**Hand-over after the customer visit: laser printer for histology cassettes**

The customer is a dealer who supplies hospital pathology laboratories, sells under his own name and sends his own technicians. His laboratories number tissue cassettes by hand or with ink, and solvents take the ink off. He wants a bench laser printer that takes blank cassettes from a stack, marks the sloping label face and hands them out. He expects to take 150 a year.

**The work**
- Cassettes: 41 x 28.5 x 6 mm, 1.8 g, with a 45 degree label face across one short end. The whole face must be markable.
- At least 100 cassettes per filling, and 20 a minute.
- Marks must survive alcohol and xylene.
- A power cut must leave the cassette being marked where it is.

**The place**
- Ready to run, with everything that stands beside it: at most 400 mm wide, 750 mm deep and 1,000 mm high. The bench is open above.
- At most 25 kg, so that two people can place it easily.
- 230 V, 200 W. No compressed air and no exhaust duct.
- Someone will knock against it: 10 N sideways at its highest point must neither tip nor break it.

**Safety and service**
- Class 1 to IEC 60825-1 in normal use.
- The operator must see the marking point and reach it without tools. Opening that access must stop laser and feed, even after one fault.
- A technician must be able to change filters on site without disturbing the optics.

**Money and our shop**
- Works cost: 9,000 euros at most, bought laser included. Tooling for the whole product: 3,000 euros.
- We are a sheet-metal and machining shop. Our tumbler takes only small parts, and one fitter builds each machine.

---

## What the cassette and the bench ask

A hundred cassettes stack 600 mm high. I plan for 112: 672 mm, and 112 x 1.8 g = 0.20 kg, so the lowest one carries 2 N. Twenty a minute leaves 3 s each. The label face is 28.5 mm wide and about 7 mm up its slope.

The 10 N knock acts at the magazine's top, 899 mm above the bench: 9.0 N·m. The feet stand 63 mm either side of the centre of mass, so 21.5 kg resists with 21.5 x 9.81 x 0.063 = 13 N·m.

## Layout

| Question | Taken | Rejected | Why it loses |
|---|---|---|---|
| Stack | upright tube outside the left wall | lying flat | 600 mm of bench, and a follower to push the stack |
| Way to the lens | gravity slide with a stop | motor-driven nest | another axis, a tilting joint and moving cables |
| Slope | 35 degrees | 45 degrees | over the same 148 mm run it falls 148 mm, not 104; the exit drops 44 mm, below the tray's wall |
| Laser | lying on a deck, beam folded twice | standing over the head | 282 mm of laser and expander on a deck at 361 mm makes the cabinet about 650 mm high, not 445 |
| Window | hinged | sliding back | it wraps both front corners, so its front would run into the scan head |

At 35 degrees the label lies 10 degrees from level. Across its 7 mm that is 0.6 mm above and below focus. I estimate the depth of focus at 1.1 mm each way, still to be tested.

## One cassette off the stack

A blade pushes the lowest cassette. It starts 3 mm clear and travels 52 mm, so the cassette moves 49 mm. The slide's brink is 45.5 mm from the stack's middle: the cassette's centre passes it and the cassette tips over.

The magazine does the separating. Its right wall ends 7.2 mm above the floor, which passes one 6 mm cassette and blocks the second. Its left wall ends 5.9 mm up, just above the 5.5 mm blade top, and strips the next cassette off the returning blade. The blade bears on the 1 mm land under the label face, not on the face.

Friction on both sides of the lowest cassette is about 2 x 2 N x 0.25 = 1 N. A NEMA 17 stepper at 0.15 N·m on a 20-tooth GT2 pulley (6.37 mm pitch radius) gives 23.6 N. The surplus is for cassettes that stick. In a jam that force bends the 9 x 8 mm mast over 48 mm: 24 x 48 / 108 mm³ = 11 MPa. A profile rail guides the carrier between rubber buffers.

## Holding it and letting go

The slide's channel is 29.3 mm wide, which leaves the cassette 0.4 mm a side. A 6 mm rod stands 6 mm out of the floor. A guard 7.5 mm above the floor keeps the cassette from jumping it.

A spring holds the rod out and a solenoid withdraws it, so a power cut keeps the cassette. The spring's rate is about 0.32 N/mm: 1.9 N with the rod out, 4.8 N after the 9 mm stroke. The solenoid gives 7 N at its widest gap.

## From laser to label

I choose a 3 W, 355 nm laser to mark the plastic without ink. An f 100 lens gives a 50 x 50 mm field with 7.2 degrees of each mirror; the label needs 4.1. Mirror and rotor have about 5.5 x 10⁻⁹ kg·m². Reaching 1,400 degrees/s in 0.1 ms takes 0.0013 N·m, against 0.003 rated.

The head moves 3 mm up or down for focus. The beam comes down along that same direction, so focusing does not move it off the mirrors.

## Frame inside, skin outside

Covers that carried optics would shift them whenever they were removed. So a 6.35 mm base, four 19 mm square uprights and a 7.94 mm deck carry optics, feeder and electronics. The head, about 0.7 kg, hangs 117 mm ahead of the uprights: 7 x 117² x (117 + 260) / (3 x 69,000 x 6,770) = 0.03 mm of sag, openings ignored. Feeder plate, feed deck and slide are all dowelled to a single station plate, so the cassette's path has one datum.

## Opening it, and keeping light in

The 5 mm filter acrylic has optical density 5 at 355 nm. Two magnets of 4 N hold the window shut. Two steel tongues on it pass 4 mm slots in the chamber wall and press one switch each. Each switch has its own relay; the two contacts in series feed laser, stepper and solenoid.

The service door presses two more switches, 30 mm apart on the base, one in each relay's circuit. The door does need a tool, but a single switch that stuck would keep both relays closed, and whoever changes the filters could then meet live UV light. With two, the other relay still cuts the laser.

The chamber's walls come within 0.3 mm of the covers on the left and press into foam at front and right.

## Fume, heat and leads

A 34 x 14 mm nozzle mouth sits 25 mm from the label. A blower draws through HEPA and carbon cartridges. One 80 mm fan blows in at the side; another carries the laser's warm air out at the rear. Every cable is fixed, since no moving part carries one. Leads to the rear panel have service loops.

## Making 150 a year

A mould for one cover would use up the tooling money, so covers are bent sheet and nothing is moulded to order.

| Pieces | Material | Process and what it asks |
|---|---|---|
| Large covers | DC01, 1.21 mm | laser, bend, weld, powder; too big to tumble, so edges are brushed |
| Chamber wall, brackets, filter housing | DC01 | laser, bend; reliefs at crossing bends |
| Window | acrylic, 5 mm | hot bending over a form, then drilling |
| Base, deck, uprights | 6061 | laser blank or sawn bar, milled seats |
| Station plate, feeder, scan head | 6061 | milling from few sides |
| Slide, feed deck | 6061 | milling, hard anodised where cassettes rub |
| Blade, socket, guide, bush | acetal | milling |
| Magazine | polycarbonate | sawn tube, milled foot, cemented floor |
| Stop rod, idler post | 303 | turning |
| Idler, lens ring | 6061 | turning |
| Collecting tray | 5052 | laser, bend, screwed |

Laser, lens, scanners, drivers, supplies, marking controller, stepper, rail, solenoid, sensors, fans and filters are bought.

## One fitter's order

Slide, feeder, scan head and electronics tray are built as bench groups. Base, uprights and supplies come first, then station plate, tray, chamber wall and the deck with its optics aligned. The hood slides on from the front; window, rear panel and service door close it. For filters, six screws free the door and a drawer pulls out.

## Check

| Target | Verdict |
|---|---|
| 100 per filling | met: 112 |
| Whole label face | met in reach: 4.1 of 7.2 degrees; focus over its slope to be tested |
| 20 a minute | to be tested; feeding, sliding and rod take about 1 s, leaving 2 s to write |
| Solvent-proof marks | to be tested |
| Power cut | met: the spring holds the rod out with 1.9 N against 0.2 N of weight |
| 400 x 750 x 1,000 mm | met: 336 x 641 x 899, with 109 mm of depth left for the mains plug |
| 25 kg | met by estimate: 21.5 kg |
| 230 V, 200 W | to be tested; 24 V loads without the stepper draw about 127 W and the mirror supply gives up to 60 W, so with stepper and losses full load can pass 200 W. The mean draw must be worked out, or the laser's current capped |
| 10 N knock | met: 13 against 9 N·m; 2 MPa in the tube, of about 60 |
| Class 1 | to be tested; I estimate 300 mm² of gaps round the chamber, and the front vent (700 mm²) and exit port (1,050 mm²) are only shaded. Where stray light passes the limit, baffle or guard must grow |
| See and reach without tools | met at the marking point: only magnets hold the window |
| Stops after one fault | met for window and service door by the circuit: either relay cuts laser and feed |
| No air line or duct | met; filtering to be tested |
| Filter change | met: optics untouched |
| 9,000 and 3,000 euros | not costed; bent covers, stock sections and no moulds serve both. Bought parts, shop hours and the 45.5 x 32.5 mm magazine tube must be priced before release |

What this means in use:
- The tray takes about 13 cassettes, which is 39 s at 20 a minute, so it is emptied during a run. This stays open: I must draw a larger tray, or ask the dealer whether someone can stand by.
- A jam under the guard needs a hex key. Also open: if the dealer doesn't want operators to use one, the guard needs thumb screws.
- Lifting the magazine out takes about 1.11 m of height; the bench is open above.

design.py (build123d, millimetres) builds the pieces and their assembly, and ends with product, the parts list, where each made piece names the folder of its shop programs. Its other words: bodies: what moves as one, the first standing still; joins: how the copies of a body hold; joints: a tree, each at 0 in the pose drawn; after: joints that move first; holds_by: the pair that keeps a setting, or hand, or load; lifts_off: kept on by its weight, or free to be pulled out; stops: copies that meet at the end of a range; couples: gears, screws, belts and cables; followers: pushed along until they touch; springs: their two ends; cables: drawn only; order: each copy with the way it comes from, and how far; show: about six seconds of the product at work; beside: lies by the product; window: a spring in windows of both bodies; in_place: wound, tied or threaded where it sits; yearly: how many are made in a year; spec: the ratings, loads, sizes and flows of such a product; turn: leaves its place by turning; aside: pushed off its place meanwhile; drives: what moves each axis; tools: tool points with their payload; tolerances: datums, sizes and fits that matter, by piece. Part 1 of 4:

FILE: design.py
"""Laser printer for histology cassettes: magazine, belt-driven pusher, gravity slide with a stop rod, two scanning mirrors."""
import math
from collections import defaultdict
from itertools import pairwise
from typing import NamedTuple

from build123d import *


X, Y, Z = Vector(1, 0, 0), Vector(0, 1, 0), Vector(0, 0, 1)
BODY = Location()  # datum of the covers: on the bench, under the middle of the front

# ---------------------------------------------------------------- stock and standards
SHEET, SHEET_HEAVY, SHEET_THICK = 1.21, 1.52, 3.04
PLATE_THIN, PLATE = 6.35, 7.94
BAR = 19.05
MILL_R = 3.3  # inside corners, a little over the 6.35 cutter
GAP = 0.3  # between covers
EDGE_BREAK = 0.3  # on the covers' cut edges
PITCH = {1.6: 0.35, 2: 0.4, 3: 0.5, 4: 0.7, 5: 0.8}
CLEAR = {1.6: 2, 2: 2.4, 3: 3.4, 4: 4.5, 5: 5.5, 5.5: 6}
CAP, BUTTON, FLAT, SET, TAPPING, STUD, STANDOFF, DOWEL = "ISO4762", "ISO7380", "ISO10642", "ISO4026", "TAPPING", "STUD", "STANDOFF", "ISO2338"
WELD_STUD = "weld stud ISO 13918"
HEADLESS = (STUD, WELD_STUD, STANDOFF, DOWEL)
HEAD_D = {CAP: {1.6: 3, 2: 3.8, 3: 5.5, 4: 7, 5: 8.5}, BUTTON: {3: 5.7, 4: 7.6}, FLAT: {3: 6.72, 4: 8.96}, TAPPING: {5.5: 10.4}}
KEY = {1.6: 1.5, 2: 1.5, 3: 2, 4: 2.5, 5: 4, 5.5: 3}
NUT = {2: (4, 1.6), 3: (5.5, 2.4), 4: (7, 3.2), 5: (8, 2.5)}  # across flats, height: ISO 4032, and ISO 4035 for M5
NYLOC_H = {3: 4, 4: 5}  # ISO 10511
CLINCH = {3: (4.2, 6.3, 1.5)}  # self-clinching nuts: hole, body, height
WASHER = (3.2, 7, 0.5)  # ISO 7089 M3
NYLON_WASHER = (1.7, 4, 0.5)  # for M1.6
CLINCH_HOLE, WASHER_T, TERMINAL_T, WELD_RIM, WELD_T, DOWEL_PRESS = CLINCH[3][0], WASHER[2], 1, 0.75, 0.8, 0.02
CASSETTE_L, CASSETTE_W, CASSETTE_H, LABEL = 41, 28.5, 6, 5  # tissue cassette, label face at 45 degrees
FAN, FAN_T, FAN_HOLES, FAN_BORE = 80, 25, 71.5, 76  # 80 mm fan
NEMA, NEMA_HOLES, NEMA_PILOT, MOTOR_L, SHAFT_D, SHAFT_L = 42.3, 31, 22, 40, 5, 24  # NEMA 17
RAIL_W, RAIL_H, RAIL_L, RAIL_PITCH, RAIL_SEAT = 9, 6.5, 82, 20, 3  # MGN9
BLOCK_L, BLOCK_W, BLOCK_H, BLOCK_HOLES, BLOCK_THREAD = 28.9, 20, 10, (10, 15), 3  # MGN9C
TEETH, BELT_PITCH, BELT_W, BELT_T, PULLEY_D, PULLEY_FLANGE = 20, 2, 6, 1.38, 12.22, 16  # GT2
BEARING_BORE, BEARING_D, BEARING_W, BEARING_PRESS = 3, 7, 3, 0.012  # 683 in an N6 seat
SWITCH_L, SWITCH_T, SWITCH_HOLES, SWITCH_HOLE_D, SWITCH_TOP = 19.8, 6.4, 9.5, 2.35, 7.3  # subminiature switch for M2 screws
LEVER_PIVOT, LEVER_TIP, LEVER_W, LEVER_SWING = (-8, 7), 16.5, 3.6, 13
SWITCH_REACH = 9.3  # from the holes to the held lever's tip, which is free at 15, trips at 11.5 and lands at 7.5
TONGUE_REACH = 9.15  # the same, 3 short of the tip, where the window's tongue presses
MAGNET_D, MAGNET_H, MAGNET_STUD = 10, 4.5, 7  # pot magnet with an M3 stud
HINGE_L, HINGE_LEAF, HINGE_T, KNUCKLE_D, KNUCKLES, HINGE_PIN = 120, 16, 0.9, 4, 5, 2  # piano hinge
LOOP_BORE, LOOP_WALL, LOOP_W, LOOP_REACH = 5.4, 1.2, 9.5, 9.5  # P-clip
FORK_HOLES, FORK_BASE, FORK_H = 19, 3, 12.5  # slot sensor with its beam 10 above the foot
EYE_D, EYE_PITCH, EYE_L = 5, 0.5, 20

# ---------------------------------------------------------------- covers
WIDTH, DEPTH, TOP, CORNER = 176, 485, 445, 22
HALF = WIDTH / 2
INNER = HALF - SHEET
REAR = DEPTH - SHEET
FOOT_D, FOOT_H = 20, 16
BOTTOM = FOOT_H - SHEET
BEVEL_Y, BEVEL_Z = 470, 397
SEAM_Y = 130  # shell to service door
FLANGE, FLANGE_FROM = 15, 26
SLOT_W, SLOT_L, SLOT_PITCH, ROW_PITCH = 2, 12, 8.8, 16.5
UPPER_VENT = dict(y=38.5, z=429.5, columns=(12, 12), rows=4, drop=6.5)
REAR_VENT = dict(y=336, z=292, columns=(10, 10), rows=5, drop=6.5)
LOWER_VENT = dict(y=128.5, z=186.5, columns=(7, 6), rows=8, drop=ROW_PITCH / 2)
FRONT_VENT_AT, FRONT_VENT_PITCH, FRONT_VENT_COUNT, FRONT_SLOT_L = (-24.5, 145.5), (8.5, 18.5), (9, 3), 13.5
PATH_Y = 88  # middle plane of the cassettes' path
PORT_Z, PORT_L, PORT_H = 112, 57, 20
BEZEL_RIM, BEZEL_T, BEZEL_LAND, BEZEL_ANGLE, BEZEL_EDGE = 13.5, 9, 3, 60, 1
BEZEL_HOLES, BEZEL_SEAT = 74, 5
BEZEL = Plane((HALF, PATH_Y, PORT_Z), x_dir=Y, z_dir=X).location
GRILLE_W, GRILLE_PITCH, GRILLE_COUNT = 4, 6, (11, 4)  # behind the rear fan
FEED_NOTCH_Y, FEED_NOTCH_Z = (65.3, 67.6), (125, 200, 221.2)
FEED_MOUTH_W, FEED_MOUTH_TOP = 33, 238  # the magazine socket laps it, so that no light passes
HOOD_SLOT_W, HOOD_SLOT_LEAD = 4.4, 2

# ---------------------------------------------------------------- window
WINDOW_Z, WINDOW_H, WINDOW_END, WINDOW_GAP = 286.5, 129, 140, 1.2
WINDOW = Pos(0, 0, WINDOW_Z)
RECESS_END, RECESS_R = 277, 7
PANE_T, PANE_H = 5, WINDOW_H - 2 * WINDOW_GAP
WELD_WRAP = 42  # degrees round the left corner
HINGE_Y, HINGE_HOLES, HINGE_PITCH, WINDOW_SWING = 45, 19, 45, 137.8
HINGE = WINDOW * Pos(-HALF - KNUCKLE_D / 2, HINGE_Y, 0)
STRIP_W, HINGE_POST_Y, HINGE_POST_Z = 12, (46, 64), (160, 350)
CARRIER_FRONT, CARRIER_WEB, CARRIER_H, CARRIER_LEG, CARRIER_R = 62, 113, 125, 15, 8
PANE_RUN_OUT = 1.6  # pitches: the blind threads for the carrier leave the pane's outer face closed
SPACER_T, SURROUND_Y, SURROUND_RAIL, SURROUND_STUD_Z = 3, (24, 287), 18.5, 78.5
FRAME_X = INNER - SHEET
SPACER_X, CARRIER_X = FRAME_X - SPACER_T, HALF - PANE_T - SHEET_HEAVY
WALL_Y, WALL_WING, STRIKER_X = 141, 11, 57  # chamber wall, and the tip of the carrier's flange
STRIKER_Y = WALL_Y - SHEET - MAGNET_H
PANEL_FRONT = STRIKER_Y + 1  # the pane's end lies on the recess panel
MAGNETS_AT = [(63, z) for z in (WINDOW_Z - 48, WINDOW_Z + 48)]
TONGUE_Z, TONGUE_W, TONGUE_L, TONGUE_ANGLE = 24, 12, 21, 34  # they slant along the window's swing
TONGUE_SLOT_X, TONGUE_SLOT_H = (50.5, 69.5), 4  # too narrow for a finger
SWITCH_X, SWITCH_Y, SWITCH_Z = 49, STRIKER_Y + TONGUE_L + TONGUE_REACH, 11  # the free levers lie 11 behind the wall's face
SWITCH_FOOT, SWITCH_BRACKET_H = 18, 40
WINDOW_SWITCHES = [WINDOW * Plane((SWITCH_X + SWITCH_T * (s < 0), SWITCH_Y, s * SWITCH_Z), x_dir=Z * s, z_dir=X * s).location for s in (-1, 1)]

# ---------------------------------------------------------------- frame
BASE = Pos(0, 0, FOOT_H)
BASE_TOP = FOOT_H + PLATE_THIN
BASE_RIGHT, BASE_FRONT, FRAME_R = 85, 3, 21
FEET = [(x, y) for x in (-72, 54) for y in (45, 435)]  # evenly about the centre of mass
# The marking chamber's walls come within GAP of the covers on the left, which are screwed to the frame; front and right have foam seals.
CHAMBER_X = (GAP - INNER, 75.5)
FOAM_T, FRONT_SEAL_W, SIDE_SEAL_W, SEAL_END = 8, 15.5, 10, WALL_Y + 6  # squeezed by a good quarter
EDGE_SEAL_L, EDGE_SEAL_T, EDGE_SEAL_GAP = 86, 4, 3  # foam on the station plate's edge: length, free and squeezed
DECK_Z, DECK_RIGHT, DECK_FRONT, DECK_STEP = 353, 80.5, HALF - CHAMBER_X[1], SEAL_END + 3
DECK = Pos(0, 0, DECK_Z)
DECK_TOP = DECK_Z + PLATE
UPRIGHT_X, UPRIGHT_Y, SEAT_DEEP, SEAT_PLAY = 65, (205, 465), 1.5, 0.2
UPRIGHTS = [(x, y) for x in (-UPRIGHT_X, UPRIGHT_X) for y in UPRIGHT_Y]
UPRIGHT_L = DECK_Z - BASE_TOP + 2 * SEAT_DEEP
STATION_Y, STATION_X, STATION_TOP, STATION_STEP = 120, (CHAMBER_X[0], INNER - EDGE_SEAL_GAP), 218, (CHAMBER_X[1], 202)
STATION = Pos(0, STATION_Y, 0)
STATION_BACK, STATION_MID = STATION_Y + PLATE, STATION_Y + PLATE / 2
ARM_END, ARM_Z = -176.5, (140, 195)
SUCTION_AT, SUCTION_D = (21, 187), 22
NOZZLE_X, NOZZLE_W, NOZZLE_H, NOZZLE_L, NOZZLE_END, NOZZLE_MOUTH = 8.5, 34.925, 25.4, 53, 2.5, (34, 14)  # its mouth lies at the edge of the marking field
CLIPS_AT = [(-63.5, 160), (-75.5, 105)]
BUSHING_D, BUSHING_BORE = 20, 17
STATION_GROMMET, DECK_GROMMET, DECK_BUSHINGS = (10, 60), (-40, 129), [(45, 180), (-35, 190)]
PAIR, SCANNER_LEAD_D, LANE_PITCH = 2.5, 3, 4.5  # sheathed cable of two or three cores, a galvanometer's cable, holes of a grommet
LANES = {"motor": (-1, -1, 4), "solenoid": (1, -1, PAIR), "home": (-1, 0, PAIR), "magazine": (1, 0, PAIR),
         "rod": (-1, 1, PAIR), "cassette": (0, 1, PAIR), "exit": (1, 1, PAIR)}  # each cable's place in the station plate's grommet, and its diameter
TRAY_X, TRAY_Z = UPRIGHT_X - BAR / 2, (143, 335)
TRAY = Pos(TRAY_X, 0, 0)

# ---------------------------------------------------------------- feeder; datum: the floor under the middle of the stack
MAGAZINE_X, FEED_Z, MAGAZINE_TOP = -114.5, 215, 899
FEED = Pos(MAGAZINE_X, PATH_Y, FEED_Z)
MAGAZINE_L, MAGAZINE_W, MAGAZINE_WALL, MAGAZINE_R, MAGAZINE_PLAY, STACK = 45.5, 32.5, 1.5, 2.5, 0.3, 111
FEED_GAP = 0.6  # to the hood
FEED_END = -HALF - FEED_GAP - MAGAZINE_X
FEED_BACK = STATION_Y - PATH_Y
DARK_X, DARK_Y, DARK_Z = -66.5, (-24, 41.5), (-73, -14)
GREY_Y, GREY_BOTTOM = (-22.5, 41.5), -175
SOCKET_X, SOCKET_Y, SOCKET_TOP, SOCKET_R, LEAD_IN = -62.5, (-20, 41.5), 35, 2, 1
FEED_STROKE, SOCKET_Z, POCKET_PLAY = 52, 8, 0.6
EXIT_W, CHANNEL_W = 30.3, 29.3  # the way out of the magazine is wider than its bore; the slide's flare leads into the channel
GATE_H, STRIPPER_H, LEG_L, LEG_R = 7.2, 5.9, 32, 5  # the magazine's end walls stop short of its floor
LEDGE_T, LEDGE_GAP, LEDGE_END = 2, 22, 13  # the magazine's floor
MAGAZINE_KEY, KEYWAY_PLAY, KEY_ROOT_R = (10, 4), 0.6, 1.5  # width, and how far it stands out behind the tube
FEED_DECK_Z = ARM_Z[1] - FEED_Z
NOSE_END, NOSE_H, NOSE_R, TRANSITION_X, TRANSITION_SINK = 39, 5.5, 6.5, (23.2, 44.3), 0.15
BLADE_X, BLADE_W, BLADE_Z, BLADE_KEY, BLADE_EDGE = (-59.5, -23.5), 24, (0.3, 5.5), 1.5, 0.8
MAST_X, MAST_Y = (-57, -48), (-7, 1)
FEEDER_PLATE_Z, FEEDER_PLATE_END, FEEDER_PLATE_FRONT = -71, 52.5, -21
FEEDER_PLATE_TOP = FEEDER_PLATE_Z + PLATE
BELT_Y, MOTOR_X, BELT_SPAN, BELT_Z, PULLEY_HUB = 10, -42.5, 85, -53, 8.5
IDLER_X = MOTOR_X + BELT_SPAN
STRAND_Y = BELT_Y - PULLEY_D / 2
IDLER_W, IDLER_RIM, TENSION = 7, 1, 4
IDLER_Z = BELT_Z + (BELT_W - IDLER_W) / 2 - IDLER_RIM
IDLER_LIP, IDLER_LIP_D = IDLER_W + 2 * IDLER_RIM - 2 * BEARING_W, 6  # the bearings end flush, and the clip lies free above them
POST_D, POST_COLLAR_D, CLIP_D, CLIP_T = 9, 4.2, 2.3, 0.6  # groove for DIN 6799 2.3
BEARING_Z = IDLER_Z + IDLER_LIP
POST_BODY, POST_SEAT = IDLER_Z - FEEDER_PLATE_TOP - 0.5, BEARING_Z - FEEDER_PLATE_TOP
POST_GROOVE = POST_SEAT + 2 * BEARING_W + 0.1
RAIL_Y, BLOCK_X = -11, -39.5
RAIL_X = BLOCK_X + FEED_STROKE / 2
BLOCK_TOP = FEEDER_PLATE_TOP + BLOCK_H
BUFFER_D, BUFFER_H = 7, 8
BUFFERS = [(RAIL_X + s * (RAIL_L + BUFFER_D) / 2, RAIL_Y) for s in (-1, 1)]
CARRIER_FOOT, CARRIER_FOOT_Y, CLAMP_X, CLAMP_W, CLAMP_FRONT, CLAMP_TOP = 5.5, -22, -24.5, 12, -5, -39.5
CLAMP_SCREW_Z, BELT_SQUEEZE, KEY_HOLE_X, KEY_HOLE_D = CLAMP_TOP - 4, 0.28, -5, 12
FLAG_Z, FLAG_END = -34, 27
MAGAZINE_EYE, EYE_RECESS_D, EYE_NUT_Z = (8, 8), 13, FEED_DECK_Z + 6
GUIDE_Z, GUIDE_T, GUIDE_X, GUIDE_W = 197, 10, -31, 56

# ---------------------------------------------------------------- slide (datum: the brink, x downhill, z square to the floor)
SLOPE, BRINK_X = 35, -69
SLIDE = Pos(BRINK_X, PATH_Y, FEED_Z) * Rot(0, SLOPE, 0)
SLIDE_X, SLIDE_Y, SLIDE_Z, FLARE = (1, 181), (-28, FEED_BACK), (-10, 7.5), (12, 1.5)
STOP_X, STOP_STROKE, ROD_D, ROD_OUT, ROD_THREAD = 100, 9, 6, 6, 6
ROD_X = STOP_X + ROD_D / 2
BUSH_D, BUSH_L, BUSH_BORE, BUSH_PLAY = 9, 9.5, 6.2, 0.08
BUSH_FLANGE, BUSH_FLANGE_T, BUSH_HOLES = (30, 14), 3, 21
O_RING, COLLAR_D, COLLAR_T = 1.5, 12, 2
COLLAR_Z = SLIDE_Z[0] - BUSH_FLANGE_T - O_RING - COLLAR_T
SPRING_D, SPRING_WIRE, SPRING_COILS, SPRING_FITTED, SPRING_FREE = 9.5, 0.6, 5, 18, 24
SOLENOID_L, SOLENOID_W, SOLENOID_T, PLUNGER_D, PLUNGER_L, TAIL_D = 37, 26, 20, 7, 40, 3
SOLENOID_Z = COLLAR_Z - SPRING_FITTED
ROD_FORK_Z = SOLENOID_Z - SOLENOID_L - 7.5
BRACKET_W, BRACKET_END, BRACKET_HOLE = 34, 29, 4.2
SLIDE_EYES = (80, 165)
GUARD_X, GUARD_W, GUARD_LIP, GUARD_ANGLE, GUARD_EYE = (98, 179), 52, 9, 25, 12
BAFFLE_X, BAFFLE_Z = (28, 112), (-22, 14)

# ---------------------------------------------------------------- optics (datum: on the lens axis, 8 above its front)
LABEL_AT = (SLIDE * Pos(STOP_X - CASSETTE_L + LABEL / 2, 0, CASSETTE_H - LABEL / 2)).position
LENS_D, LENS_NOSE, LENS_SEAT, LENS_THREAD, LENS_THREAD_L = 48, 8, 16, 39, 5  # M39 x 1
WORKING_DISTANCE, FOCUS_TRAVEL = 96, 6  # from the lens's front to the label; the head is set up or down by half the travel
LENS_X, HEAD_Z = round(LABEL_AT.X, 1), round(LABEL_AT.Z + WORKING_DISTANCE + LENS_NOSE)
HEAD = Pos(LENS_X, PATH_Y, HEAD_Z)
BEAM_Z, MIRROR_GAP, MIRROR_SWING = 33, 13, 11
BEAM_X = LENS_X + MIRROR_GAP
RING_D, RING_TOP, RING_SPIGOT, RING_SPIGOT_H, RING_CIRCLE, PILOT_PLAY = 63, LENS_SEAT + LENS_THREAD_L, 44, 2, 55, 0.06
SCAN_BLOCK, SCAN_TOP, SCAN_R, CAVITY_X, CAVITY_W, BEAM_HOLE = 64, 62, 4, (-9, 22), 24, 8
GALVO_D, GALVO_NOSE, GALVO_HEAD_D, GALVO_HEAD_L, GALVO_HOLE = 15, 20, 22, 17, 23
GRIP_T, GRIP_R, GRIP_FOOT, GRIP_EAR, GRIP_SLIT, GRIP_HOLES, GRIP_SEAT = 8, 11.5, 18, 16, 1.6, (13, 12), 3.3  # the scanners' split clamps
SCAN_REAR, SCAN_STEP_X = SCAN_BLOCK / 2 - GRIP_T, MIRROR_GAP - GRIP_FOOT - 1
MIRROR_W, MIRROR_T, MIRROR_GRIP = 9, 1, 2
MIRROR_X, MIRROR_Y = (SCAN_TOP - BEAM_Z, 8), (SCAN_BLOCK / 2, 16)  # from the motor's shoulder to the beam; free length
GALVO_X = HEAD * Pos(MIRROR_GAP, 0, SCAN_TOP)
GALVO_Y = HEAD * Pos(0, SCAN_BLOCK / 2, BEAM_Z) * Rot(-90, 0, 0)
FOCUS_T, FOCUS_W, FOCUS_Z, FOCUS_SLOT_W = 12, 40, (LENS_SEAT, DECK_Z - HEAD_Z), 4.05
FOCUS_X, FOCUS_MID_Z, FOCUS_GUIDE_PITCH = -SCAN_BLOCK / 2 - FOCUS_T, (RING_TOP + SCAN_TOP) / 2, 25
BENDER, BENDER_PORT, BENDER_PORT_DEEP, BENDER_BEVEL, BENDER_HOLES = 30, 16, 10, 17, [(-11, 6), (11, 6)]
DROP_Y = PATH_Y - SCAN_BLOCK / 2 - BENDER / 2  # the beam comes down here, along the way that the head is focused
DROP = Pos(BEAM_X, DROP_Y, DECK_TOP)
DROP_D, DROP_BORE, DROP_LAP, RISER_D, RISER_H, RISER_SPIGOT_H = 15, 10, 5, 34, BEAM_Z - BENDER / 2, 2
DROP_L = DECK_TOP - HEAD_Z - BEAM_Z - BENDER / 2 + DROP_LAP
UPPER_BENDER = DROP * Pos(0, 0, RISER_H)
LOWER_BENDER = HEAD * Pos(MIRROR_GAP, -SCAN_BLOCK / 2, BEAM_Z) * Rot(90, 0, 0)
LASER_Y, LASER_L, LASER_W, LASER_H, LASER_FOOT_W, LASER_FOOT_T, FINS = 225, 220, 100, 66, 124, 8, (80, 190, 60)
LASER_FAN = 56
LASER = Pos(BEAM_X, LASER_Y + LASER_L / 2, DECK_TOP)
EXPANDER_D, EXPANDER_L, EXPANDER_THREAD, EXPANDER_THREAD_L = 25, 62, 22, 5  # M22 x 0.75
TUBE_D, TUBE_BORE, TUBE_LAP = 31.75, 25.4, 24
SEAL_D, SEAL_BORE, SEAL_T, SEAL_GAP = 29, 20, 3, 2.25  # foam ring on the tube's end, free and squeezed
TUBE_L = LASER_Y - EXPANDER_L + TUBE_LAP - DROP_Y - BENDER / 2 - SEAL_GAP
TUBE = Pos(BEAM_X, DROP_Y + BENDER / 2 + SEAL_GAP, DECK_TOP + BEAM_Z) * Rot(-90, 0, 0)
SERVO_AT, SERVO, SERVO_FOOT = [(48, 55), (48, 125)], (38, 60, 40), 3

# ---------------------------------------------------------------- air and electrics
FILTER_Z, FILTER_W, FILTER_H, FILTER_FLANGE, FILTER_PLAY, FILTER_T, FILTER_LEAD_IN = 170, 72, 67, 11.5, 0.6, 15, 1.5
FILTER_RIM, GASKET_T, GASKET_GAP = 4, 3, 2  # foam, free and squeezed
DRAWER_Y, DRAWER_FRONT, DRAWER_FLOOR_FRONT, DRAWER_GRIP, DRAWER_EARS = GASKET_GAP + 2 * FILTER_T, 8, 4, 18, ((13, 28), 80)
FILTER_DEEP, HOUSING_H = DRAWER_Y + SHEET, FILTER_H + 2 * (SHEET + GAP)
FILTER = Pos(0, STATION_BACK, FILTER_Z)
BLOWER, BLOWER_T, BLOWER_EYE = 75, 25, 48
SIDE_FAN, REAR_FAN = (378, 256), (BEAM_X, 308)  # the side fan blows in; the rear fan blows out, behind the laser's heat sink
SUPPLY_AT, SUPPLY = (37, 312.5), (30, 215, 115, 150)  # width, length, height, pitch of the M4 holes
ANALOG_AT, ANALOG = (-5, 335.5), (38, 129, 98, 86)
DRIVER_AT, DRIVER = (-52, 315), (36, 150, 90, 100)
TERMINAL_BAY, TERMINAL_X, COVER_T, WIRE_SLOT = 14, -7, 1, 5
BOARD_L, BOARD_W, BOARD_T, BOARD_EDGE, BOARD_LIFT = 140, 100, 1.6, 5, 10
BOARD = Plane((TRAY_X - BOARD_LIFT, 275, 225), x_dir=Z, z_dir=-X).location
CONTROLLER_L, CONTROLLER_W = 65, 115
CONTROLLER = Plane((TRAY_X - BOARD_LIFT, 392.5, 179.5), x_dir=Z, z_dir=-X).location
BOARD_HOLES = [(a * (BOARD_L / 2 - BOARD_EDGE), b * (BOARD_W / 2 - BOARD_EDGE)) for a in (-1, 0, 1) for b in (-1, 1)]
CONTROLLER_HOLES = [(a * (CONTROLLER_L / 2 - BOARD_EDGE), b * (CONTROLLER_W / 2 - BOARD_EDGE)) for a in (-1, 1) for b in (-1, 1)]
PLUG_ROW = 42
PLUGS = {  # middle of each socket on the motion board
    **{name: (x, -PLUG_ROW) for name, x in dict(motor=-52, solenoid=-38, home=-25, magazine=-12, rod=11, cassette=24, exit=37, blower=50).items()},
    **{name: (x, PLUG_ROW) for name, x in dict(supply=-53, laser=-40, door=-28.5, lower=-19, upper=-9.5, guard=10, link=25.5, side_fan=41, rear_fan=52).items()},
    "second door": (-28.5, PLUG_ROW - 12),
}
INLET_AT, INLET, INLET_FLANGE, INLET_HOLES = (-35, 65), (27, 47, 36), (44, 51, 2), 36  # IEC 60320 C14
INLET_TAGS, BOOT_Z = {"brown": (6, 19), "blue": (-6, 7), "green": (0, -5), "earth": (0, -17)}, (-41, -8)
BOOT_WALL, BOOT_GRIP = 2, 0.9  # its mouth is stretched 5 % over the inlet
MAINS_D, MAINS_PITCH = 3, 4  # double-insulated cores
SERVICE_LOOP = {"brown": 460, "blue": 460, "green": 478}  # how far to the rear each core's loop reaches
SOCKET_AT, SOCKET_BODY, SOCKET_MOUTH, SOCKET_HOLES = [(-25, 180), (20, 180)], (38, 20, 26), (17, 15), 28
DOOR_SWITCH_Y = (172, 142)  # one for each relay
DOOR_SWITCHES = [Plane((-INNER + SWITCH_REACH, y, BASE_TOP), x_dir=Y, z_dir=Z).location for y in DOOR_SWITCH_Y]

# ---------------------------------------------------------------- chute; datum: the front of its outer face, y along it
CHUTE = Pos(137, -151, 0) * Rot(0, 0, -3.3)
CHUTE_L, CHUTE_W, CHUTE_H, CHUTE_INNER_H = 263, 57, 95, 88
CHEEK_FRONT, CHEEK_STEP, CHEEK_R, CHEEK_NOSE_R = 16, (190, 31), 22, 3
RAMP_KNEE, RAMP_FALL, RAMP_ANGLE, RAMP_L, RAMP_R = 198, 2, 53, 88, 20
CHUTE_BACK_Y = CHUTE_L - PLATE_THIN
FLOOR_W = CHUTE_W - 2 * SHEET_THICK
KNEE = Vector(RAMP_KNEE, RAMP_KNEE * math.tan(math.radians(RAMP_FALL)))
UP_FLOOR, UP_RAMP = (Vector(1, 0).rotate(Axis.Z, a) for a in (RAMP_FALL, RAMP_ANGLE))
FLOOR_HOLES = [*(UP_FLOOR * s + Z.cross(UP_FLOOR) * PLATE_THIN / 2 for s in (85, 150)), KNEE + UP_RAMP * 20 + Z.cross(UP_RAMP) * PLATE_THIN / 2]
CHEEK_HOLES = [*((p.X, p.Y) for p in FLOOR_HOLES), *((CHUTE_BACK_Y + PLATE_THIN / 2, z) for z in (28, 71))]


# ---------------------------------------------------------------- fasteners
class Row(NamedTuple):
    """Like fasteners. Each point is the middle of the face that bears on the work, and way leads from it out through the head."""
    name: str
    kind: str
    d: float
    length: float
    way: Vector
    points: list
    frame: Location = BODY

    def places(self, datum=BODY, sunk=0.0):
        return [datum.inverse() * self.frame * Plane(Vector(p) - self.way * sunk, z_dir=self.way).location for p in self.points]

    def names(self):
        return [f"{self.name}-{n + 1}" for n in range(len(self.points))]


def both(size, about=0.0):
    return about - size / 2, about + size / 2


def square(pitch, about=(0, 0), other=None):
    """Corners of a hole pattern."""
    return [(about[0] + a * pitch / 2, about[1] + b * (other or pitch) / 2) for a in (-1, 1) for b in (-1, 1)]


BASE_EDGE_Z, DECK_EDGE_Z = FOOT_H + PLATE_THIN / 2, DECK_Z + PLATE / 2
ARM_MID = STATION_MID - PATH_Y
FEEDER_EDGE_Z = FEEDER_PLATE_Z + PLATE / 2
RING_HOLES = square(RING_CIRCLE / math.sqrt(2))
# frame
UPRIGHT_LOWER = Row("Upright foot screw", CAP, 5, 16, -Z, [(x, y, FOOT_H) for x, y in UPRIGHTS])
UPRIGHT_UPPER = Row("Upright head screw", CAP, 5, 16, Z, [(x, y, DECK_TOP) for x, y in UPRIGHTS])
STATION_SCREWS = Row("Station plate screw", CAP, 4, 16, -Z, [(x, STATION_MID, FOOT_H) for x in (-62, 0, 62)])
STATION_DOWELS = Row("Station plate dowel", DOWEL, 4, 12, -Z, [(x, STATION_MID, BASE_TOP - 5) for x in (-40, 40)])
WALL_LOWER = Row("Chamber wall foot screw", BUTTON, 3, 6, Z, [(x, STATION_MID, STATION_TOP + SHEET) for x in (-70, 0, 60)])
WALL_UPPER = Row("Chamber wall head screw", BUTTON, 3, 6, -Z, [(x, WALL_Y + 9, DECK_Z - SHEET) for x in (-60, 20)])
TRAY_SCREWS = Row("Tray screw", BUTTON, 4, 10, -X, [(TRAY_X - SHEET_HEAVY, y, z) for y in UPRIGHT_Y for z in (160, 320)])
UNIT_SCREWS = Row("Supply screw", FLAT, 4, 10, -Z,
                  [(x, y, FOOT_H + 0.5) for (x, middle), size in ((SUPPLY_AT, SUPPLY), (ANALOG_AT, ANALOG), (DRIVER_AT, DRIVER)) for y in both(size[3], middle)])
DOOR_SWITCH_SCREWS = Row("Door switch screw", CAP, 2, 12, Z,
                         [(-INNER + SWITCH_REACH, y + s * SWITCH_HOLES / 2, BASE_TOP + SWITCH_T) for y in DOOR_SWITCH_Y for s in (-1, 1)])
EARTH_SCREWS = Row("Earth screw", BUTTON, 4, 6, Z, [(x, 422, BASE_TOP + TERMINAL_T) for x in (-55, -35, -15, 5)])  # door, inlet, hood, rear panel
CLIP_SCREWS = Row("Cable clip screw", BUTTON, 3, 8, -Y, [(x, STATION_Y - 2 * LOOP_WALL, z) for x, z in CLIPS_AT])
BOARD_STANDOFFS = Row("Board standoff", STANDOFF, 3, BOARD_LIFT, -Z, [(x, y, -BOARD_LIFT) for x, y in BOARD_HOLES], BOARD)
BOARD_SCREWS = Row("Board screw", BUTTON, 3, 6, Z, [(x, y, BOARD_T) for x, y in BOARD_HOLES], BOARD)
CONTROLLER_STANDOFFS = Row("Controller standoff", STANDOFF, 3, BOARD_LIFT, -Z, [(x, y, -BOARD_LIFT) for x, y in CONTROLLER_HOLES], CONTROLLER)
CONTROLLER_SCREWS = Row("Controller screw", BUTTON, 3, 6, Z, [(x, y, BOARD_T) for x, y in CONTROLLER_HOLES], CONTROLLER)
SIDE_FAN_SCREWS = Row("Side fan screw", TAPPING, 5.5, 13, -X, [(TRAY_X - SHEET_HEAVY, y, z) for y, z in square(FAN_HOLES, SIDE_FAN)])
FILTER_SCREWS = Row("Filter housing screw", BUTTON, 3, 6, Y, [(x, SHEET, z) for x, z in square(50, other=HOUSING_H + 16)], FILTER)
NOZZLE_SCREWS = Row("Nozzle screw", FLAT, 3, 16, Y, [(NOZZLE_X + NOZZLE_W - 4, STATION_BACK, z) for z in both(NOZZLE_H / 2, SUCTION_AT[1])])
BLOWER_STUDS = Row("Blower stud", STUD, 4, 35, -Y, [(s * 30, FILTER_DEEP, s * 26) for s in (-1, 1)], FILTER)
# covers
HOOD_DOWEL = Row("Hood dowel", DOWEL, 4, 8, -Z, [(HALF - 9.5, DEPTH - 10, FOOT_H - 3)])
SHELL_SIDE = Row("Shell side screw", BUTTON, 3, 6, -X, [(-HALF, y, z) for y in (42, 105) for z in (BASE_EDGE_Z, DECK_EDGE_Z)])
DOOR_SCREWS = Row("Door screw", BUTTON, 3, 6, -X, [(-HALF, y, z) for y in (150, 300, 450) for z in (BASE_EDGE_Z, DECK_EDGE_Z)])
REAR_SCREWS = Row("Rear panel screw", BUTTON, 3, 6, Y, [(x, DEPTH, z) for x in (-45, 45) for z in (BASE_EDGE_Z, DECK_EDGE_Z)])
LID_SCREWS = Row("Lid screw", BUTTON, 3, 6, Z, [(x, BEVEL_Y - 10, TOP) for x in (-50, 50)])
RECESS_STUDS = Row("Recess stud", STUD, 3, 10, X, [(INNER, y, z) for y in (34, 151, 268) for z in (-SURROUND_STUD_Z, SURROUND_STUD_Z)], WINDOW)
PANE_SCREWS = Row("Hinge pane screw", BUTTON, 3, 10, -X, [(-HALF - HINGE_T, HINGE_Y - HINGE_HOLES / 2, n * HINGE_PITCH) for n in (-1, 0, 1)], WINDOW)
HINGE_SCREWS = Row("Hinge wall screw", BUTTON, 3, 6, -X, [(-HALF - HINGE_T, HINGE_Y + HINGE_HOLES / 2, n * HINGE_PITCH) for n in (-1, 0, 1)], WINDOW)
CARRIER_SCREWS = Row("Window carrier screw", CAP, 1.6, 4, -X, [(CARRIER_X - NYLON_WASHER[2], y, z) for y in (72, 122) for z in both(CARRIER_H - CARRIER_LEG)], WINDOW)
WINDOW_SWITCH_SCREWS = Row("Window switch screw", CAP, 2, 10, -X, [(SWITCH_X - SHEET, SWITCH_Y, z) for s in (-1, 1) for z in both(SWITCH_HOLES, s * SWITCH_Z)], WINDOW)
SWITCH_STUDS = Row("Switch bracket stud", STUD, 3, 8, -Y, [(SWITCH_X - SWITCH_FOOT + 6, WALL_Y - SHEET, z) for z in both(SWITCH_BRACKET_H - 12)], WINDOW)
GUIDE_SCREWS = Row("Guide screw", CAP, 3, 8, X, [(-INNER - MAGAZINE_X, s * (GUIDE_W / 2 - 5.5), GUIDE_Z + GUIDE_T / 2) for s in (-1, 1)], FEED)
REAR_FAN_SCREWS = Row("Rear fan screw", TAPPING, 5.5, 13, Y, [(x, DEPTH, z) for x, z in square(FAN_HOLES, REAR_FAN)])
INLET_SCREWS = Row("Inlet screw", BUTTON, 3, 6, Y, [(INLET_AT[0] + s * INLET_HOLES / 2, DEPTH + INLET_FLANGE[2], INLET_AT[1]) for s in (-1, 1)])
SOCKET_SCREWS = Row("Data socket screw", BUTTON, 3, 6, Y, [(x + s * SOCKET_HOLES / 2, DEPTH, z) for x, z in SOCKET_AT for s in (-1, 1)])
LID_EARTH = Row("Lid earth stud", WELD_STUD, 4, 10, Z, [(-72, 435, TOP - SHEET)])
DOOR_EARTH = Row("Door earth stud", WELD_STUD, 4, 10, -X, [(-INNER, 425, 70)])
REAR_EARTH = Row("Rear earth stud", WELD_STUD, 4, 10, Y, [(5, REAR, 45)])
# feeder
MOTOR_SCREWS = Row("Motor screw, thread lock", CAP, 3, 8, Z, [(x, y, FEEDER_PLATE_TOP - 3.3) for x, y in square(NEMA_HOLES, (MOTOR_X, BELT_Y))], FEED)
RAIL_SCREWS = Row("Rail screw, thread lock", CAP, 3, 8, Z, [(RAIL_X + (n - 1.5) * RAIL_PITCH, RAIL_Y, FEEDER_PLATE_TOP + RAIL_SEAT) for n in range(4)], FEED)
BLOCK_SCREWS = Row("Carriage screw, thread lock", CAP, 3, 8, Z, [(x, y, BLOCK_TOP + CARRIER_FOOT) for x, y in square(BLOCK_HOLES[0], (BLOCK_X, RAIL_Y), BLOCK_HOLES[1])], FEED)
CLAMP_SCREWS = Row("Belt clamp screw, thread lock", BUTTON, 3, 6, Y, [(CLAMP_X + s * CLAMP_W / 4, STRAND_Y + SHEET, CLAMP_SCREW_Z) for s in (-1, 1)], FEED)
BLADE_SCREW = Row("Blade screw, thread lock", FLAT, 4, 10, Z, [(sum(MAST_X) / 2, sum(MAST_Y) / 2, BLADE_Z[1] - 0.1)], FEED)
POST_SCREW = Row("Idler post screw, thread lock", BUTTON, 3, 12, -Z, [(IDLER_X, BELT_Y, FEEDER_PLATE_Z - WASHER_T)], FEED)
PULLEY_SCREW = Row("Pulley set screw, thread lock", SET, 3, 4, X, [(MOTOR_X + SHAFT_D / 2 - 0.5 + 4, BELT_Y, BELT_Z - PULLEY_HUB / 2)], FEED)
FEEDER_SCREWS = Row("Feeder plate screw", FLAT, 4, 16, Y, [(x, FEED_BACK + PLATE, FEEDER_EDGE_Z) for x in (-14, 46)], FEED)
FEEDER_DOWELS = Row("Feeder plate dowel", DOWEL, 4, 12, Y, [(x, FEED_BACK + 6, FEEDER_EDGE_Z) for x in (-2, 34)], FEED)
FEED_DECK_SCREWS = Row("Feed deck screw", CAP, 4, 30, Z, [(x, ARM_MID, FEED_DECK_Z + 22) for x in (-50, 18)], FEED)
FEED_DECK_DOWELS = Row("Feed deck dowel", DOWEL, 4, 12, Z, [(x, ARM_MID, FEED_DECK_Z + 6) for x in (-38, 6)], FEED)
TRANSITION_SCREWS = Row("Transition plate screw", FLAT, 3, 10, Z, [(32, y, -TRANSITION_SINK - 0.1) for y in (-8, 8)], FEED)
MAGAZINE_SCREWS = Row("Magazine socket screw", CAP, 3, 35, Z, [(x, y, SOCKET_TOP) for x, y in ((-35, -16.3), (-15, 24), (15, 24))], FEED)
HOME_SCREWS = Row("Home sensor screw", CAP, 3, 8, -Y, [(CLAMP_X, FEED_BACK - FORK_BASE, FLAG_Z - SHEET / 2 + s * FORK_HOLES / 2) for s in (-1, 1)], FEED)
FEEDER_COVER_SCREWS = Row("Feeder cover screw", CAP, 3, 8, -X, [(DARK_X, y, FEEDER_EDGE_Z) for y in (3, 17)], FEED)
FEEDER_BACK_SCREWS = Row("Feeder back screw", BUTTON, 3, 6, Y, [(x, FEED_BACK + PLATE + SHEET, -55) for x in (-48, -5)], FEED)
# slide
SLIDE_SCREWS = Row("Slide screw", FLAT, 4, 16, Y, [(x, FEED_BACK + PLATE, -3) for x in (16, 160)], SLIDE)
SLIDE_DOWELS = Row("Slide dowel", DOWEL, 4, 12, Y, [(x, FEED_BACK + 6, -3) for x in (30, 146)], SLIDE)
GUARD_SCREWS = Row("Guard screw", BUTTON, 3, 6, Z, [(x, y, SLIDE_Z[1] + SHEET) for x in (124, 172) for y in (-21, 21)], SLIDE)
BAFFLE_SCREWS = Row("Baffle screw", BUTTON, 3, 6, -Y, [(x, SLIDE_Y[0] - SHEET, -3) for x in (40, 100)], SLIDE)
BRACKET_SCREWS = Row("Stop bracket screw, thread lock", CAP, 3, 8, -Z, [(ROD_X + s * 11, 22, SLIDE_Z[0] - SHEET_HEAVY - WASHER_T) for s in (-1, 1)], SLIDE)
BUSH_SCREWS = Row("Rod bush screw, thread lock", BUTTON, 3, 8, -Z, [(x, 0, SLIDE_Z[0] - BUSH_FLANGE_T) for x in both(BUSH_HOLES, ROD_X)], SLIDE)
SOLENOID_SCREWS = Row("Solenoid screw, thread lock", BUTTON, 3, 5, Y, [(ROD_X + s * 7, SOLENOID_T / 2 + SHEET_HEAVY, SOLENOID_Z - SOLENOID_L / 2 + s * 10) for s in (-1, 1)], SLIDE)
ROD_FORK_SCREWS = Row("Rod sensor screw", CAP, 3, 8, -Y, [(ROD_X + s * FORK_HOLES / 2, SOLENOID_T / 2 - FORK_BASE, ROD_FORK_Z) for s in (-1, 1)], SLIDE)
# optics
RING_SCREWS = Row("Lens ring screw", CAP, 3, 10, -Z, [(x, y, LENS_SEAT) for x, y in RING_HOLES], HEAD)
FOCUS_POST_SCREWS = Row("Focus post screw", CAP, 4, 16, Z, [(FOCUS_X + FOCUS_T / 2, y, FOCUS_Z[1] + PLATE) for y in (-14, 14)], HEAD)
FOCUS_POST_DOWELS = Row("Focus post dowel", DOWEL, 4, 12, Z, [(FOCUS_X + FOCUS_T / 2, y, FOCUS_Z[1] + 6) for y in (-6.5, 6.5)], HEAD)
FOCUS_GUIDES = Row("Focus guide dowel", DOWEL, 4, 12, -X, [(-SCAN_BLOCK / 2 - 6, 0, z) for z in both(FOCUS_GUIDE_PITCH, FOCUS_MID_Z)], HEAD)
FOCUS_CLAMP_SCREWS = Row("Focus clamp screw", CAP, 4, 20, -X, [(FOCUS_X, y, FOCUS_MID_Z) for y in (-13, 13)], HEAD)
FOCUS_SCREW = Row("Focus screw", CAP, 4, 20, Z, [(-18, 0, FOCUS_Z[1] + PLATE)], HEAD)  # the head hangs on it while the clamp screws are slack
UPPER_BENDER_SCREWS = Row("Upper bender screw", CAP, 4, 55, Z, [(x, y, BENDER) for x, y in BENDER_HOLES], UPPER_BENDER)
LOWER_BENDER_SCREWS = Row("Lower bender screw", CAP, 4, 40, Z, [(x, y, BENDER) for x, y in BENDER_HOLES], LOWER_BENDER)
GRIP_X_MOUNT, GRIP_Y_MOUNT = (Row(f"Scanner {axis} mount screw", CAP, 3, 10, Z, [(-GRIP_HOLES[0], y, -GRIP_SEAT) for y in both(GRIP_HOLES[1])], galvo)
                              for axis, galvo in (("X", GALVO_X), ("Y", GALVO_Y)))
GRIP_X_SCREW, GRIP_Y_SCREW = (Row(f"Scanner {axis} clamp screw", CAP, 3, 20, X, [(GRIP_R, -GRIP_R, -GRIP_T / 2)], galvo)  # 0.3 N m; both face the window's open side
                              for axis, galvo in (("X", GALVO_X), ("Y", GALVO_Y)))
TUBE_SCREW = Row("Beam tube set screw", SET, 3, 4, -Y, [(0, -EXPANDER_D / 2 - 4, TUBE_L - TUBE_LAP / 2)], TUBE)
LASER_SCREWS = Row("Laser screw", CAP, 5, 16, Z, [(x, y, LASER_FOOT_T) for x, y in square(112, other=180)], LASER)
SERVO_SCREWS = Row("Mirror driver screw", CAP, 3, 8, Z, [(x + 10, y + s * 22, DECK_TOP + SERVO_FOOT) for x, y in SERVO_AT for s in (-1, 1)])
# bezel and chute
BEZEL_SCREWS = Row("Bezel screw", CAP, 3, 8, Z, [(x, 0, BEZEL_SEAT) for x in both(BEZEL_HOLES)], BEZEL)
OUTER_CHEEK_SCREWS = Row("Outer cheek screw", FLAT, 3, 10, X, [(0, y, z) for y, z in CHEEK_HOLES], CHUTE)
INNER_CHEEK_SCREWS = Row("Inner cheek screw", FLAT, 3, 10, -X, [(-CHUTE_W, y, z) for y, z in CHEEK_HOLES], CHUTE)
ROWS = [row for row in list(globals().values()) if isinstance(row, Row)]
CLINCHED = {  # screws, their grip, and the sheet that their nuts are pressed into
    "Lid": (LID_SCREWS, 2 * SHEET, "Rear panel-1"), "Inlet": (INLET_SCREWS, INLET_FLANGE[2] + SHEET, "Rear panel-1"),
    "Rod sensor": (ROD_FORK_SCREWS, FORK_BASE + SHEET_HEAVY, "Stop bracket-1"), "Bezel": (BEZEL_SCREWS, BEZEL_SEAT + SHEET, "Shell-1"),
}
NUTTED = {"Recess": (RECESS_STUDS, SPACER_T + 2 * SHEET), "Blower": (BLOWER_STUDS, SHEET + BLOWER_T), "Window switch": (WINDOW_SWITCH_SCREWS, SWITCH_T + SHEET),
          "Switch bracket": (SWITCH_STUDS, 2 * SHEET), "Lid earth": (LID_EARTH, WELD_T + TERMINAL_T),
          "Door earth": (DOOR_EARTH, WELD_T + TERMINAL_T), "Rear earth": (REAR_EARTH, WELD_T + TERMINAL_T)}  # studs or screws, and their grip
NYLOCS = ("Recess", "Blower")  # they clamp plastic


# ---------------------------------------------------------------- features
DOWN, UP = (Align.CENTER, Align.CENTER, Align.MAX), (Align.CENTER, Align.CENTER, Align.MIN)
CUT = Mode.SUBTRACT


def front_plane(y):
    """Sketch plane in x and z at y; it extrudes toward the front."""
    return Plane.XZ.offset(-y)


def span(u, v, radius=0.0, mode=Mode.ADD):
    """A rectangle from u[0] to u[1] and from v[0] to v[1]."""
    with Locations((sum(u) / 2, sum(v) / 2)):
        if radius:
            RectangleRounded(abs(u[1] - u[0]), abs(v[1] - v[0]), radius, mode=mode)
        else:
            Rectangle(abs(u[1] - u[0]), abs(v[1] - v[0]), mode=mode)


def block(x, y, z, mode=Mode.ADD):
    with Locations((sum(x) / 2, sum(y) / 2, sum(z) / 2)):
        Box(abs(x[1] - x[0]), abs(y[1] - y[0]), abs(z[1] - z[0]), mode=mode)


def disc(d, z, at=(0, 0), mode=Mode.ADD):
    with Locations((*at, min(z))):
        Cylinder(d / 2, abs(z[1] - z[0]), align=UP, mode=mode)


def round_corners(sketch, corners, radius):
    for corner in corners:
        fillet(sketch.vertices().sort_by_distance(Vector(corner))[0], radius)


def folded(plane, path, t, radius=None):
    """Section of a bent sheet: path is one face, and the metal lies to its left. The inside radius is one thickness unless given."""
    radius, points = radius or t, [Vector(p) for p in path]
    ways = [(b - a).normalized() for a, b in pairwise(points)]
    lefts = [Z.cross(w) for w in ways]
    shifts = [lefts[0], *((a + b) / (1 + a.dot(b)) for a, b in pairwise(lefts)), lefts[-1]]
    far = [p + s * t for p, s in zip(points, shifts)]
    with BuildSketch(plane) as section:
        Polygon(*points, *far[::-1], align=None)
        for near_corner, far_corner, (a, b) in zip(points[1:], far[1:], pairwise(ways)):
            inside, outside = (far_corner, near_corner) if a.cross(b).Z > 0 else (near_corner, far_corner)
            round_corners(section, [inside], radius)
            round_corners(section, [outside], radius + t)
    return section.sketch


def turned(*profile):
    """Half section (radius, height) of a round piece."""
    with BuildSketch(Plane.XZ) as section:
        Polygon(*profile, align=None)
    return section.sketch


def drill(row, datum, d, start, end):
    """A hole on each axis of a row, between two depths under its heads."""
    with Locations(*row.places(datum, start)):
        Cylinder(d / 2, end - start, align=DOWN, mode=CUT)


def clearance(*rows, datum=BODY):
    for row in rows:
        drill(row, datum, {STUD: row.d, STANDOFF: CLINCH_HOLE}.get(row.kind, CLEAR[row.d]), -1, row.length)
        if row.kind == FLAT:
            with Locations(*row.places(datum, -0.5)):
                top = HEAD_D[FLAT][row.d] / 2 + 0.5
                Cone(row.d / 2, top, top - row.d / 2, align=DOWN, mode=CUT)


def counterbored(row, datum=BODY):
    clearance(row, datum=datum)
    drill(row, datum, HEAD_D[CAP][row.d] + 0.5, -PLATE, 0)

def tapped(*rows, datum=BODY, spare=0.0, run_out=2):
    """Blind threads: the tap goes run_out pitches past the screw and its spare travel, the drill as many further."""
    for row in rows:
        pitch = PITCH[row.d]
        drill(row, datum, row.d, -1, row.length + spare + run_out * pitch)
        drill(row, datum, row.d - pitch, 0, row.length + spare + 2 * run_out * pitch)


def tapped_through(*rows, datum=BODY):
    for row in rows:
        drill(row, datum, row.d, -2, row.length + PLATE)


def dowelled(*rows, datum=BODY):
    for row in rows:
        drill(row, datum, row.d - DOWEL_PRESS, -2, row.length + 2)


def located(row, datum):
    """Takes a pair of dowels: a hole for the first, and a slot in line with it for the second."""
    first, second = row.places(datum, -2)
    with BuildSketch(Plane(first.position, x_dir=second.position - first.position, z_dir=first.z_axis.direction)) as pair:
        Circle(row.d / 2)
        with Locations(((second.position - first.position).length, 0)):
            SlotCenterToCenter(1, row.d)
    extrude(pair.sketch, -row.length - 4, mode=CUT)


def vent(y, z, columns, rows, drop):
    """Slot middles of a field of staggered rows, from its upper front slot."""
    return [(y + (c + k / 2) * SLOT_PITCH, z - r * ROW_PITCH - k * drop) for k in (0, 1) for r in range(rows) for c in range(columns[k])]


def vent_slot(length, edge):
    """What an upright slot takes out of a cover whose outside is z = 0, with the break round its mouth."""
    flare = 2 * edge
    with BuildPart() as slot:
        with BuildSketch():
            SlotOverall(length, SLOT_W, rotation=90)
        extrude(amount=2 * SHEET, both=True)
        if edge:
            with BuildSketch(Plane.XY.offset(-edge)):
                SlotOverall(length + 2 * flare, SLOT_W + 2 * flare, rotation=90)
            mouth = extrude(amount=2 * SHEET + edge, mode=Mode.PRIVATE)
            add(mouth.chamfer(flare, None, mouth.edges().group_by(Axis.Z)[0]))
    return slot.part


def break_edges(cover, edge, seam=lambda line: False):
    """Chamfers the cut edges on both sides of a cover; those of a weld seam stay square."""
    if not edge:
        return
    faces_at = defaultdict(list)
    for face in cover.faces():
        for line in face.edges():
            faces_at[line].append(face)
    square_cut = [line for line, (a, b) in faces_at.items() if a.normal_at(line @ 0.5).dot(b.normal_at(line @ 0.5)) < 0.5]
    chamfer([line for line in square_cut if not math.isclose(line.length, SHEET, abs_tol=0.001) and not seam(line)], edge)


def hood_seam(line):
    """The upright weld in the left corner, and the walls' inner top edge, which is welded to the lid."""
    x, y, z = line @ 0.5
    corner = Vector(math.copysign(max(abs(x) - HALF + CORNER, 0), x), min(y - CORNER, 0))
    return (abs((line % 0.5).Z) > 0.99 and corner.X < 0 and corner.Y < 0) or (math.isclose(z, TOP) and math.isclose(corner.length, CORNER - SHEET))


def left_of_corner(angle):
    """In plan, the left wall and its corner, from a radius so many degrees round from the front."""
    centre = Vector(CORNER - HALF, CORNER)
    edge = centre + Vector(0, -2 * CORNER).rotate(Axis.Z, -angle)
    with BuildSketch() as plan:
        Polygon(centre, (centre.X, DEPTH), (-WIDTH, DEPTH), (-WIDTH, edge.Y), edge, align=None)
    return plan.sketch


# ---------------------------------------------------------------- covers and window
# The covers' cut edges are broken before coating: the large covers are brushed, and the feeder's are tumbled. With edge=0 a cover is as the laser cuts it.
def make_shell(edge=EDGE_BREAK):
    front_slot, side_slot = vent_slot(FRONT_SLOT_L, edge), vent_slot(SLOT_L, edge)
    with BuildPart() as shell:
        wall = folded(Plane.XY.offset(BOTTOM), [(-HALF, SEAM_Y), (-HALF, 0), (HALF, 0), (HALF, DEPTH)], SHEET, CORNER - SHEET)
        extrude(wall, TOP - BOTTOM)
        extrude(left_of_corner(WELD_WRAP), TOP, mode=CUT)  # the left wall is welded on here, and the seam ground flush
        # flange under the base, with its relief
        block((INNER, HALF), (FLANGE_FROM - SHEET, DEPTH), (BOTTOM, BOTTOM + 2.5 * SHEET), CUT)
        flange = folded(front_plane(DEPTH), [(HALF - FLANGE, BOTTOM), (HALF, BOTTOM), (HALF, BOTTOM + FLANGE)], SHEET)
        extrude(flange, DEPTH - FLANGE_FROM)
        # the flange's rear end slides on to a dowel under the base
        x, y, _ = HOOD_DOWEL.points[0]
        with BuildSketch(Plane.XY.offset(BOTTOM)):
            with Locations((x, DEPTH)):
                SlotCenterToCenter(2 * (DEPTH - y + 1), HOOD_SLOT_W, rotation=90)
                RegularPolygon(HOOD_SLOT_W / 2 + HOOD_SLOT_LEAD, 4)
        extrude(amount=SHEET, mode=CUT)
        # window opening across the front
        block((-WIDTH, WIDTH), (-CORNER, 2 * CORNER), both(WINDOW_H, WINDOW_Z), CUT)
        # right wall: recess, bevel and port
        with BuildSketch(Plane.YZ.offset(INNER)):
            span((CORNER, RECESS_END), both(WINDOW_H, WINDOW_Z), RECESS_R)
            Polygon((DEPTH, BEVEL_Z), (DEPTH, TOP), (BEVEL_Y, TOP), align=None)
            with Locations((PATH_Y, PORT_Z)):
                SlotOverall(PORT_L + 2, PORT_H + 2)
        extrude(amount=SHEET, mode=CUT)
        break_edges(shell, edge, hood_seam)
        drill(BEZEL_SCREWS, BODY, CLINCH_HOLE, 0, BEZEL_SCREWS.length)
        # vents; the lower field gives way to the bezel
        with Locations(front_plane(0)), Locations(FRONT_VENT_AT), GridLocations(*FRONT_VENT_PITCH, *FRONT_VENT_COUNT):
            add(front_slot, mode=CUT)
        lower = [(y, z) for y, z in vent(**LOWER_VENT) if y > LOWER_VENT["y"] or z > PORT_Z + PORT_H + SLOT_L]
        with Locations(Plane.YZ.offset(HALF)), Locations(*vent(**UPPER_VENT), *vent(**REAR_VENT), *lower):
            add(side_slot, mode=CUT, clean=False)
    return shell.part


def make_left_wall(edge=EDGE_BREAK):
    with BuildPart() as wall:
        plan = folded(Plane.XY.offset(BOTTOM), [(-HALF, SEAM_Y), (-HALF, 0), (0, 0)], SHEET, CORNER - SHEET)
        extrude(plan, TOP - BOTTOM)
        extrude(left_of_corner(WELD_WRAP), TOP, mode=Mode.INTERSECT)
        with BuildSketch(Plane.YZ.offset(-HALF)):  # notch for the feeder, and mouth for the cassette
            for y, z in zip(FEED_NOTCH_Y, pairwise(FEED_NOTCH_Z)):
                span((y, SEAM_Y), z)
            span(both(FEED_MOUTH_W, PATH_Y), (FEED_Z, FEED_MOUTH_TOP))
        extrude(amount=SHEET, mode=CUT)
        block((-WIDTH, 0), (-CORNER, HINGE_Y + GAP), both(WINDOW_H, WINDOW_Z), CUT)  # window opening
        break_edges(wall, edge, hood_seam)
        clearance(SHELL_SIDE, GUIDE_SCREWS, HINGE_SCREWS)
    return wall.part


def make_lid(edge=EDGE_BREAK):
    with BuildPart() as lid:
        with BuildSketch(Plane.XY.offset(TOP - SHEET)) as plan:
            span((-INNER, INNER), (SHEET, BEVEL_Y))
            round_corners(plan, [(-INNER, SHEET), (INNER, SHEET)], CORNER - SHEET)
            span((-INNER, -INNER + 2.5 * SHEET), (SEAM_Y, BEVEL_Y), mode=CUT)
        extrude(amount=SHEET)
        # lip behind the service door
        lip = folded(front_plane(BEVEL_Y - 20), [(-INNER + FLANGE, TOP), (-INNER, TOP), (-INNER, TOP - FLANGE)], SHEET)
        extrude(lip, BEVEL_Y - 20 - SEAM_Y - SHEET)
        break_edges(lid, edge, seam=lambda line: line.center().Y < SEAM_Y - GAP or line.center().X > INNER - GAP)
        clearance(LID_SCREWS)
    return lid.part


def make_service_door(edge=EDGE_BREAK):
    with BuildPart() as door:
        with BuildSketch(Plane.YZ.offset(-HALF)):
            Polygon((SEAM_Y + GAP, BOTTOM), (DEPTH, BOTTOM), (DEPTH, BEVEL_Z), (BEVEL_Y, TOP), (SEAM_Y + GAP, TOP), align=None)
        extrude(amount=SHEET)
        break_edges(door, edge)
        clearance(DOOR_SCREWS)
    return door.part


def make_rear_panel(edge=EDGE_BREAK):
    under_lid = TOP - SHEET
    ridge = BEVEL_Y + (DEPTH - BEVEL_Y) * SHEET / (TOP - BEVEL_Z)
    with BuildPart() as panel:
        section = folded(Plane.YZ, [(DEPTH, BOTTOM), (DEPTH, BEVEL_Z), (ridge, under_lid), (BEVEL_Y - 18, under_lid)], SHEET)
        extrude(section, INNER - GAP, both=True)
        with BuildSketch(front_plane(DEPTH)):
            span((HALF - FLANGE - GAP, HALF), (BOTTOM, BOTTOM + 2.5 * SHEET))
            with Locations(REAR_FAN), GridLocations(GRILLE_PITCH, ROW_PITCH, *GRILLE_COUNT):
                SlotOverall(FRONT_SLOT_L, GRILLE_W, rotation=90)
            with Locations(INLET_AT):
                Rectangle(INLET[0] + GAP, INLET[1] + GAP)
            with Locations(*SOCKET_AT):
                RectangleRounded(*SOCKET_MOUTH, 1)
        extrude(amount=SHEET, mode=CUT)
        break_edges(panel, edge)
        clearance(REAR_SCREWS, REAR_FAN_SCREWS, SOCKET_SCREWS)
        for row in (LID_SCREWS, INLET_SCREWS):
            drill(row, BODY, CLINCH_HOLE, 0, row.length)
    return panel.part


def make_window_pane():
    """A door: hinged on the left wall, and opened by its rear edge, which stands free in the recess."""
    with BuildPart() as pane:
        plan = folded(Plane.XY, [(-HALF, HINGE_Y - GAP), (-HALF, 0), (HALF, 0), (HALF, WINDOW_END)], PANE_T, CORNER - PANE_T)
        extrude(plan, PANE_H / 2, both=True)
        fillet(pane.edges().filter_by(Axis.X).group_by(Axis.Y)[-1], RECESS_R - WINDOW_GAP)
        clearance(PANE_SCREWS, datum=WINDOW)
        tapped(CARRIER_SCREWS, datum=WINDOW, run_out=PANE_RUN_OUT)
    return pane.part


def make_hinge_strip():
    """Takes the hinge's screws, and spreads their load over the pane."""
    with BuildPart() as strip:
        with BuildSketch(Plane.YZ.offset(PANE_T - HALF)):
            span(both(STRIP_W, HINGE_Y - HINGE_HOLES / 2), both(2 * HINGE_PITCH + STRIP_W), 2)
        extrude(amount=SHEET_THICK)
        tapped_through(PANE_SCREWS, datum=WINDOW)
    return strip.part


def make_hinge_post():
    """Takes the hinge's screws, and stiffens the left wall between the window and the feeder's notch."""
    with BuildPart() as post:
        with BuildSketch(Plane.YZ.offset(-INNER)):
            span(HINGE_POST_Y, HINGE_POST_Z, 2)
        extrude(amount=SHEET_THICK)
        tapped_through(HINGE_SCREWS)
    return post.part


def window_tongue():
    """The upper of the two tongues that are bent out of the carrier's flange."""
    top, root, tip = TONGUE_Z + SHEET_HEAVY / 2, STRIKER_Y + 2 * SHEET_HEAVY, STRIKER_Y + TONGUE_L
    left, right = STRIKER_X, STRIKER_X + TONGUE_W
    slant = (tip - root) * math.tan(math.radians(TONGUE_ANGLE))
    with BuildPart() as tongue:
        section = folded(Plane.YZ.offset(right), [(tip, top), (STRIKER_Y, top), (STRIKER_Y, top + 3 * SHEET_HEAVY)], SHEET_HEAVY)
        extrude(section, -TONGUE_W - 2 * slant, dir=X)
        with BuildSketch() as plan:
            Polygon((left, 0), (right, 0), (right, root), (right - slant, tip), (left - slant, tip), (left, root), align=None)
            round_corners(plan, [(left - slant, tip), (right - slant, tip)], 0.8)
        extrude(amount=CARRIER_H, mode=Mode.INTERSECT)
    return tongue.part
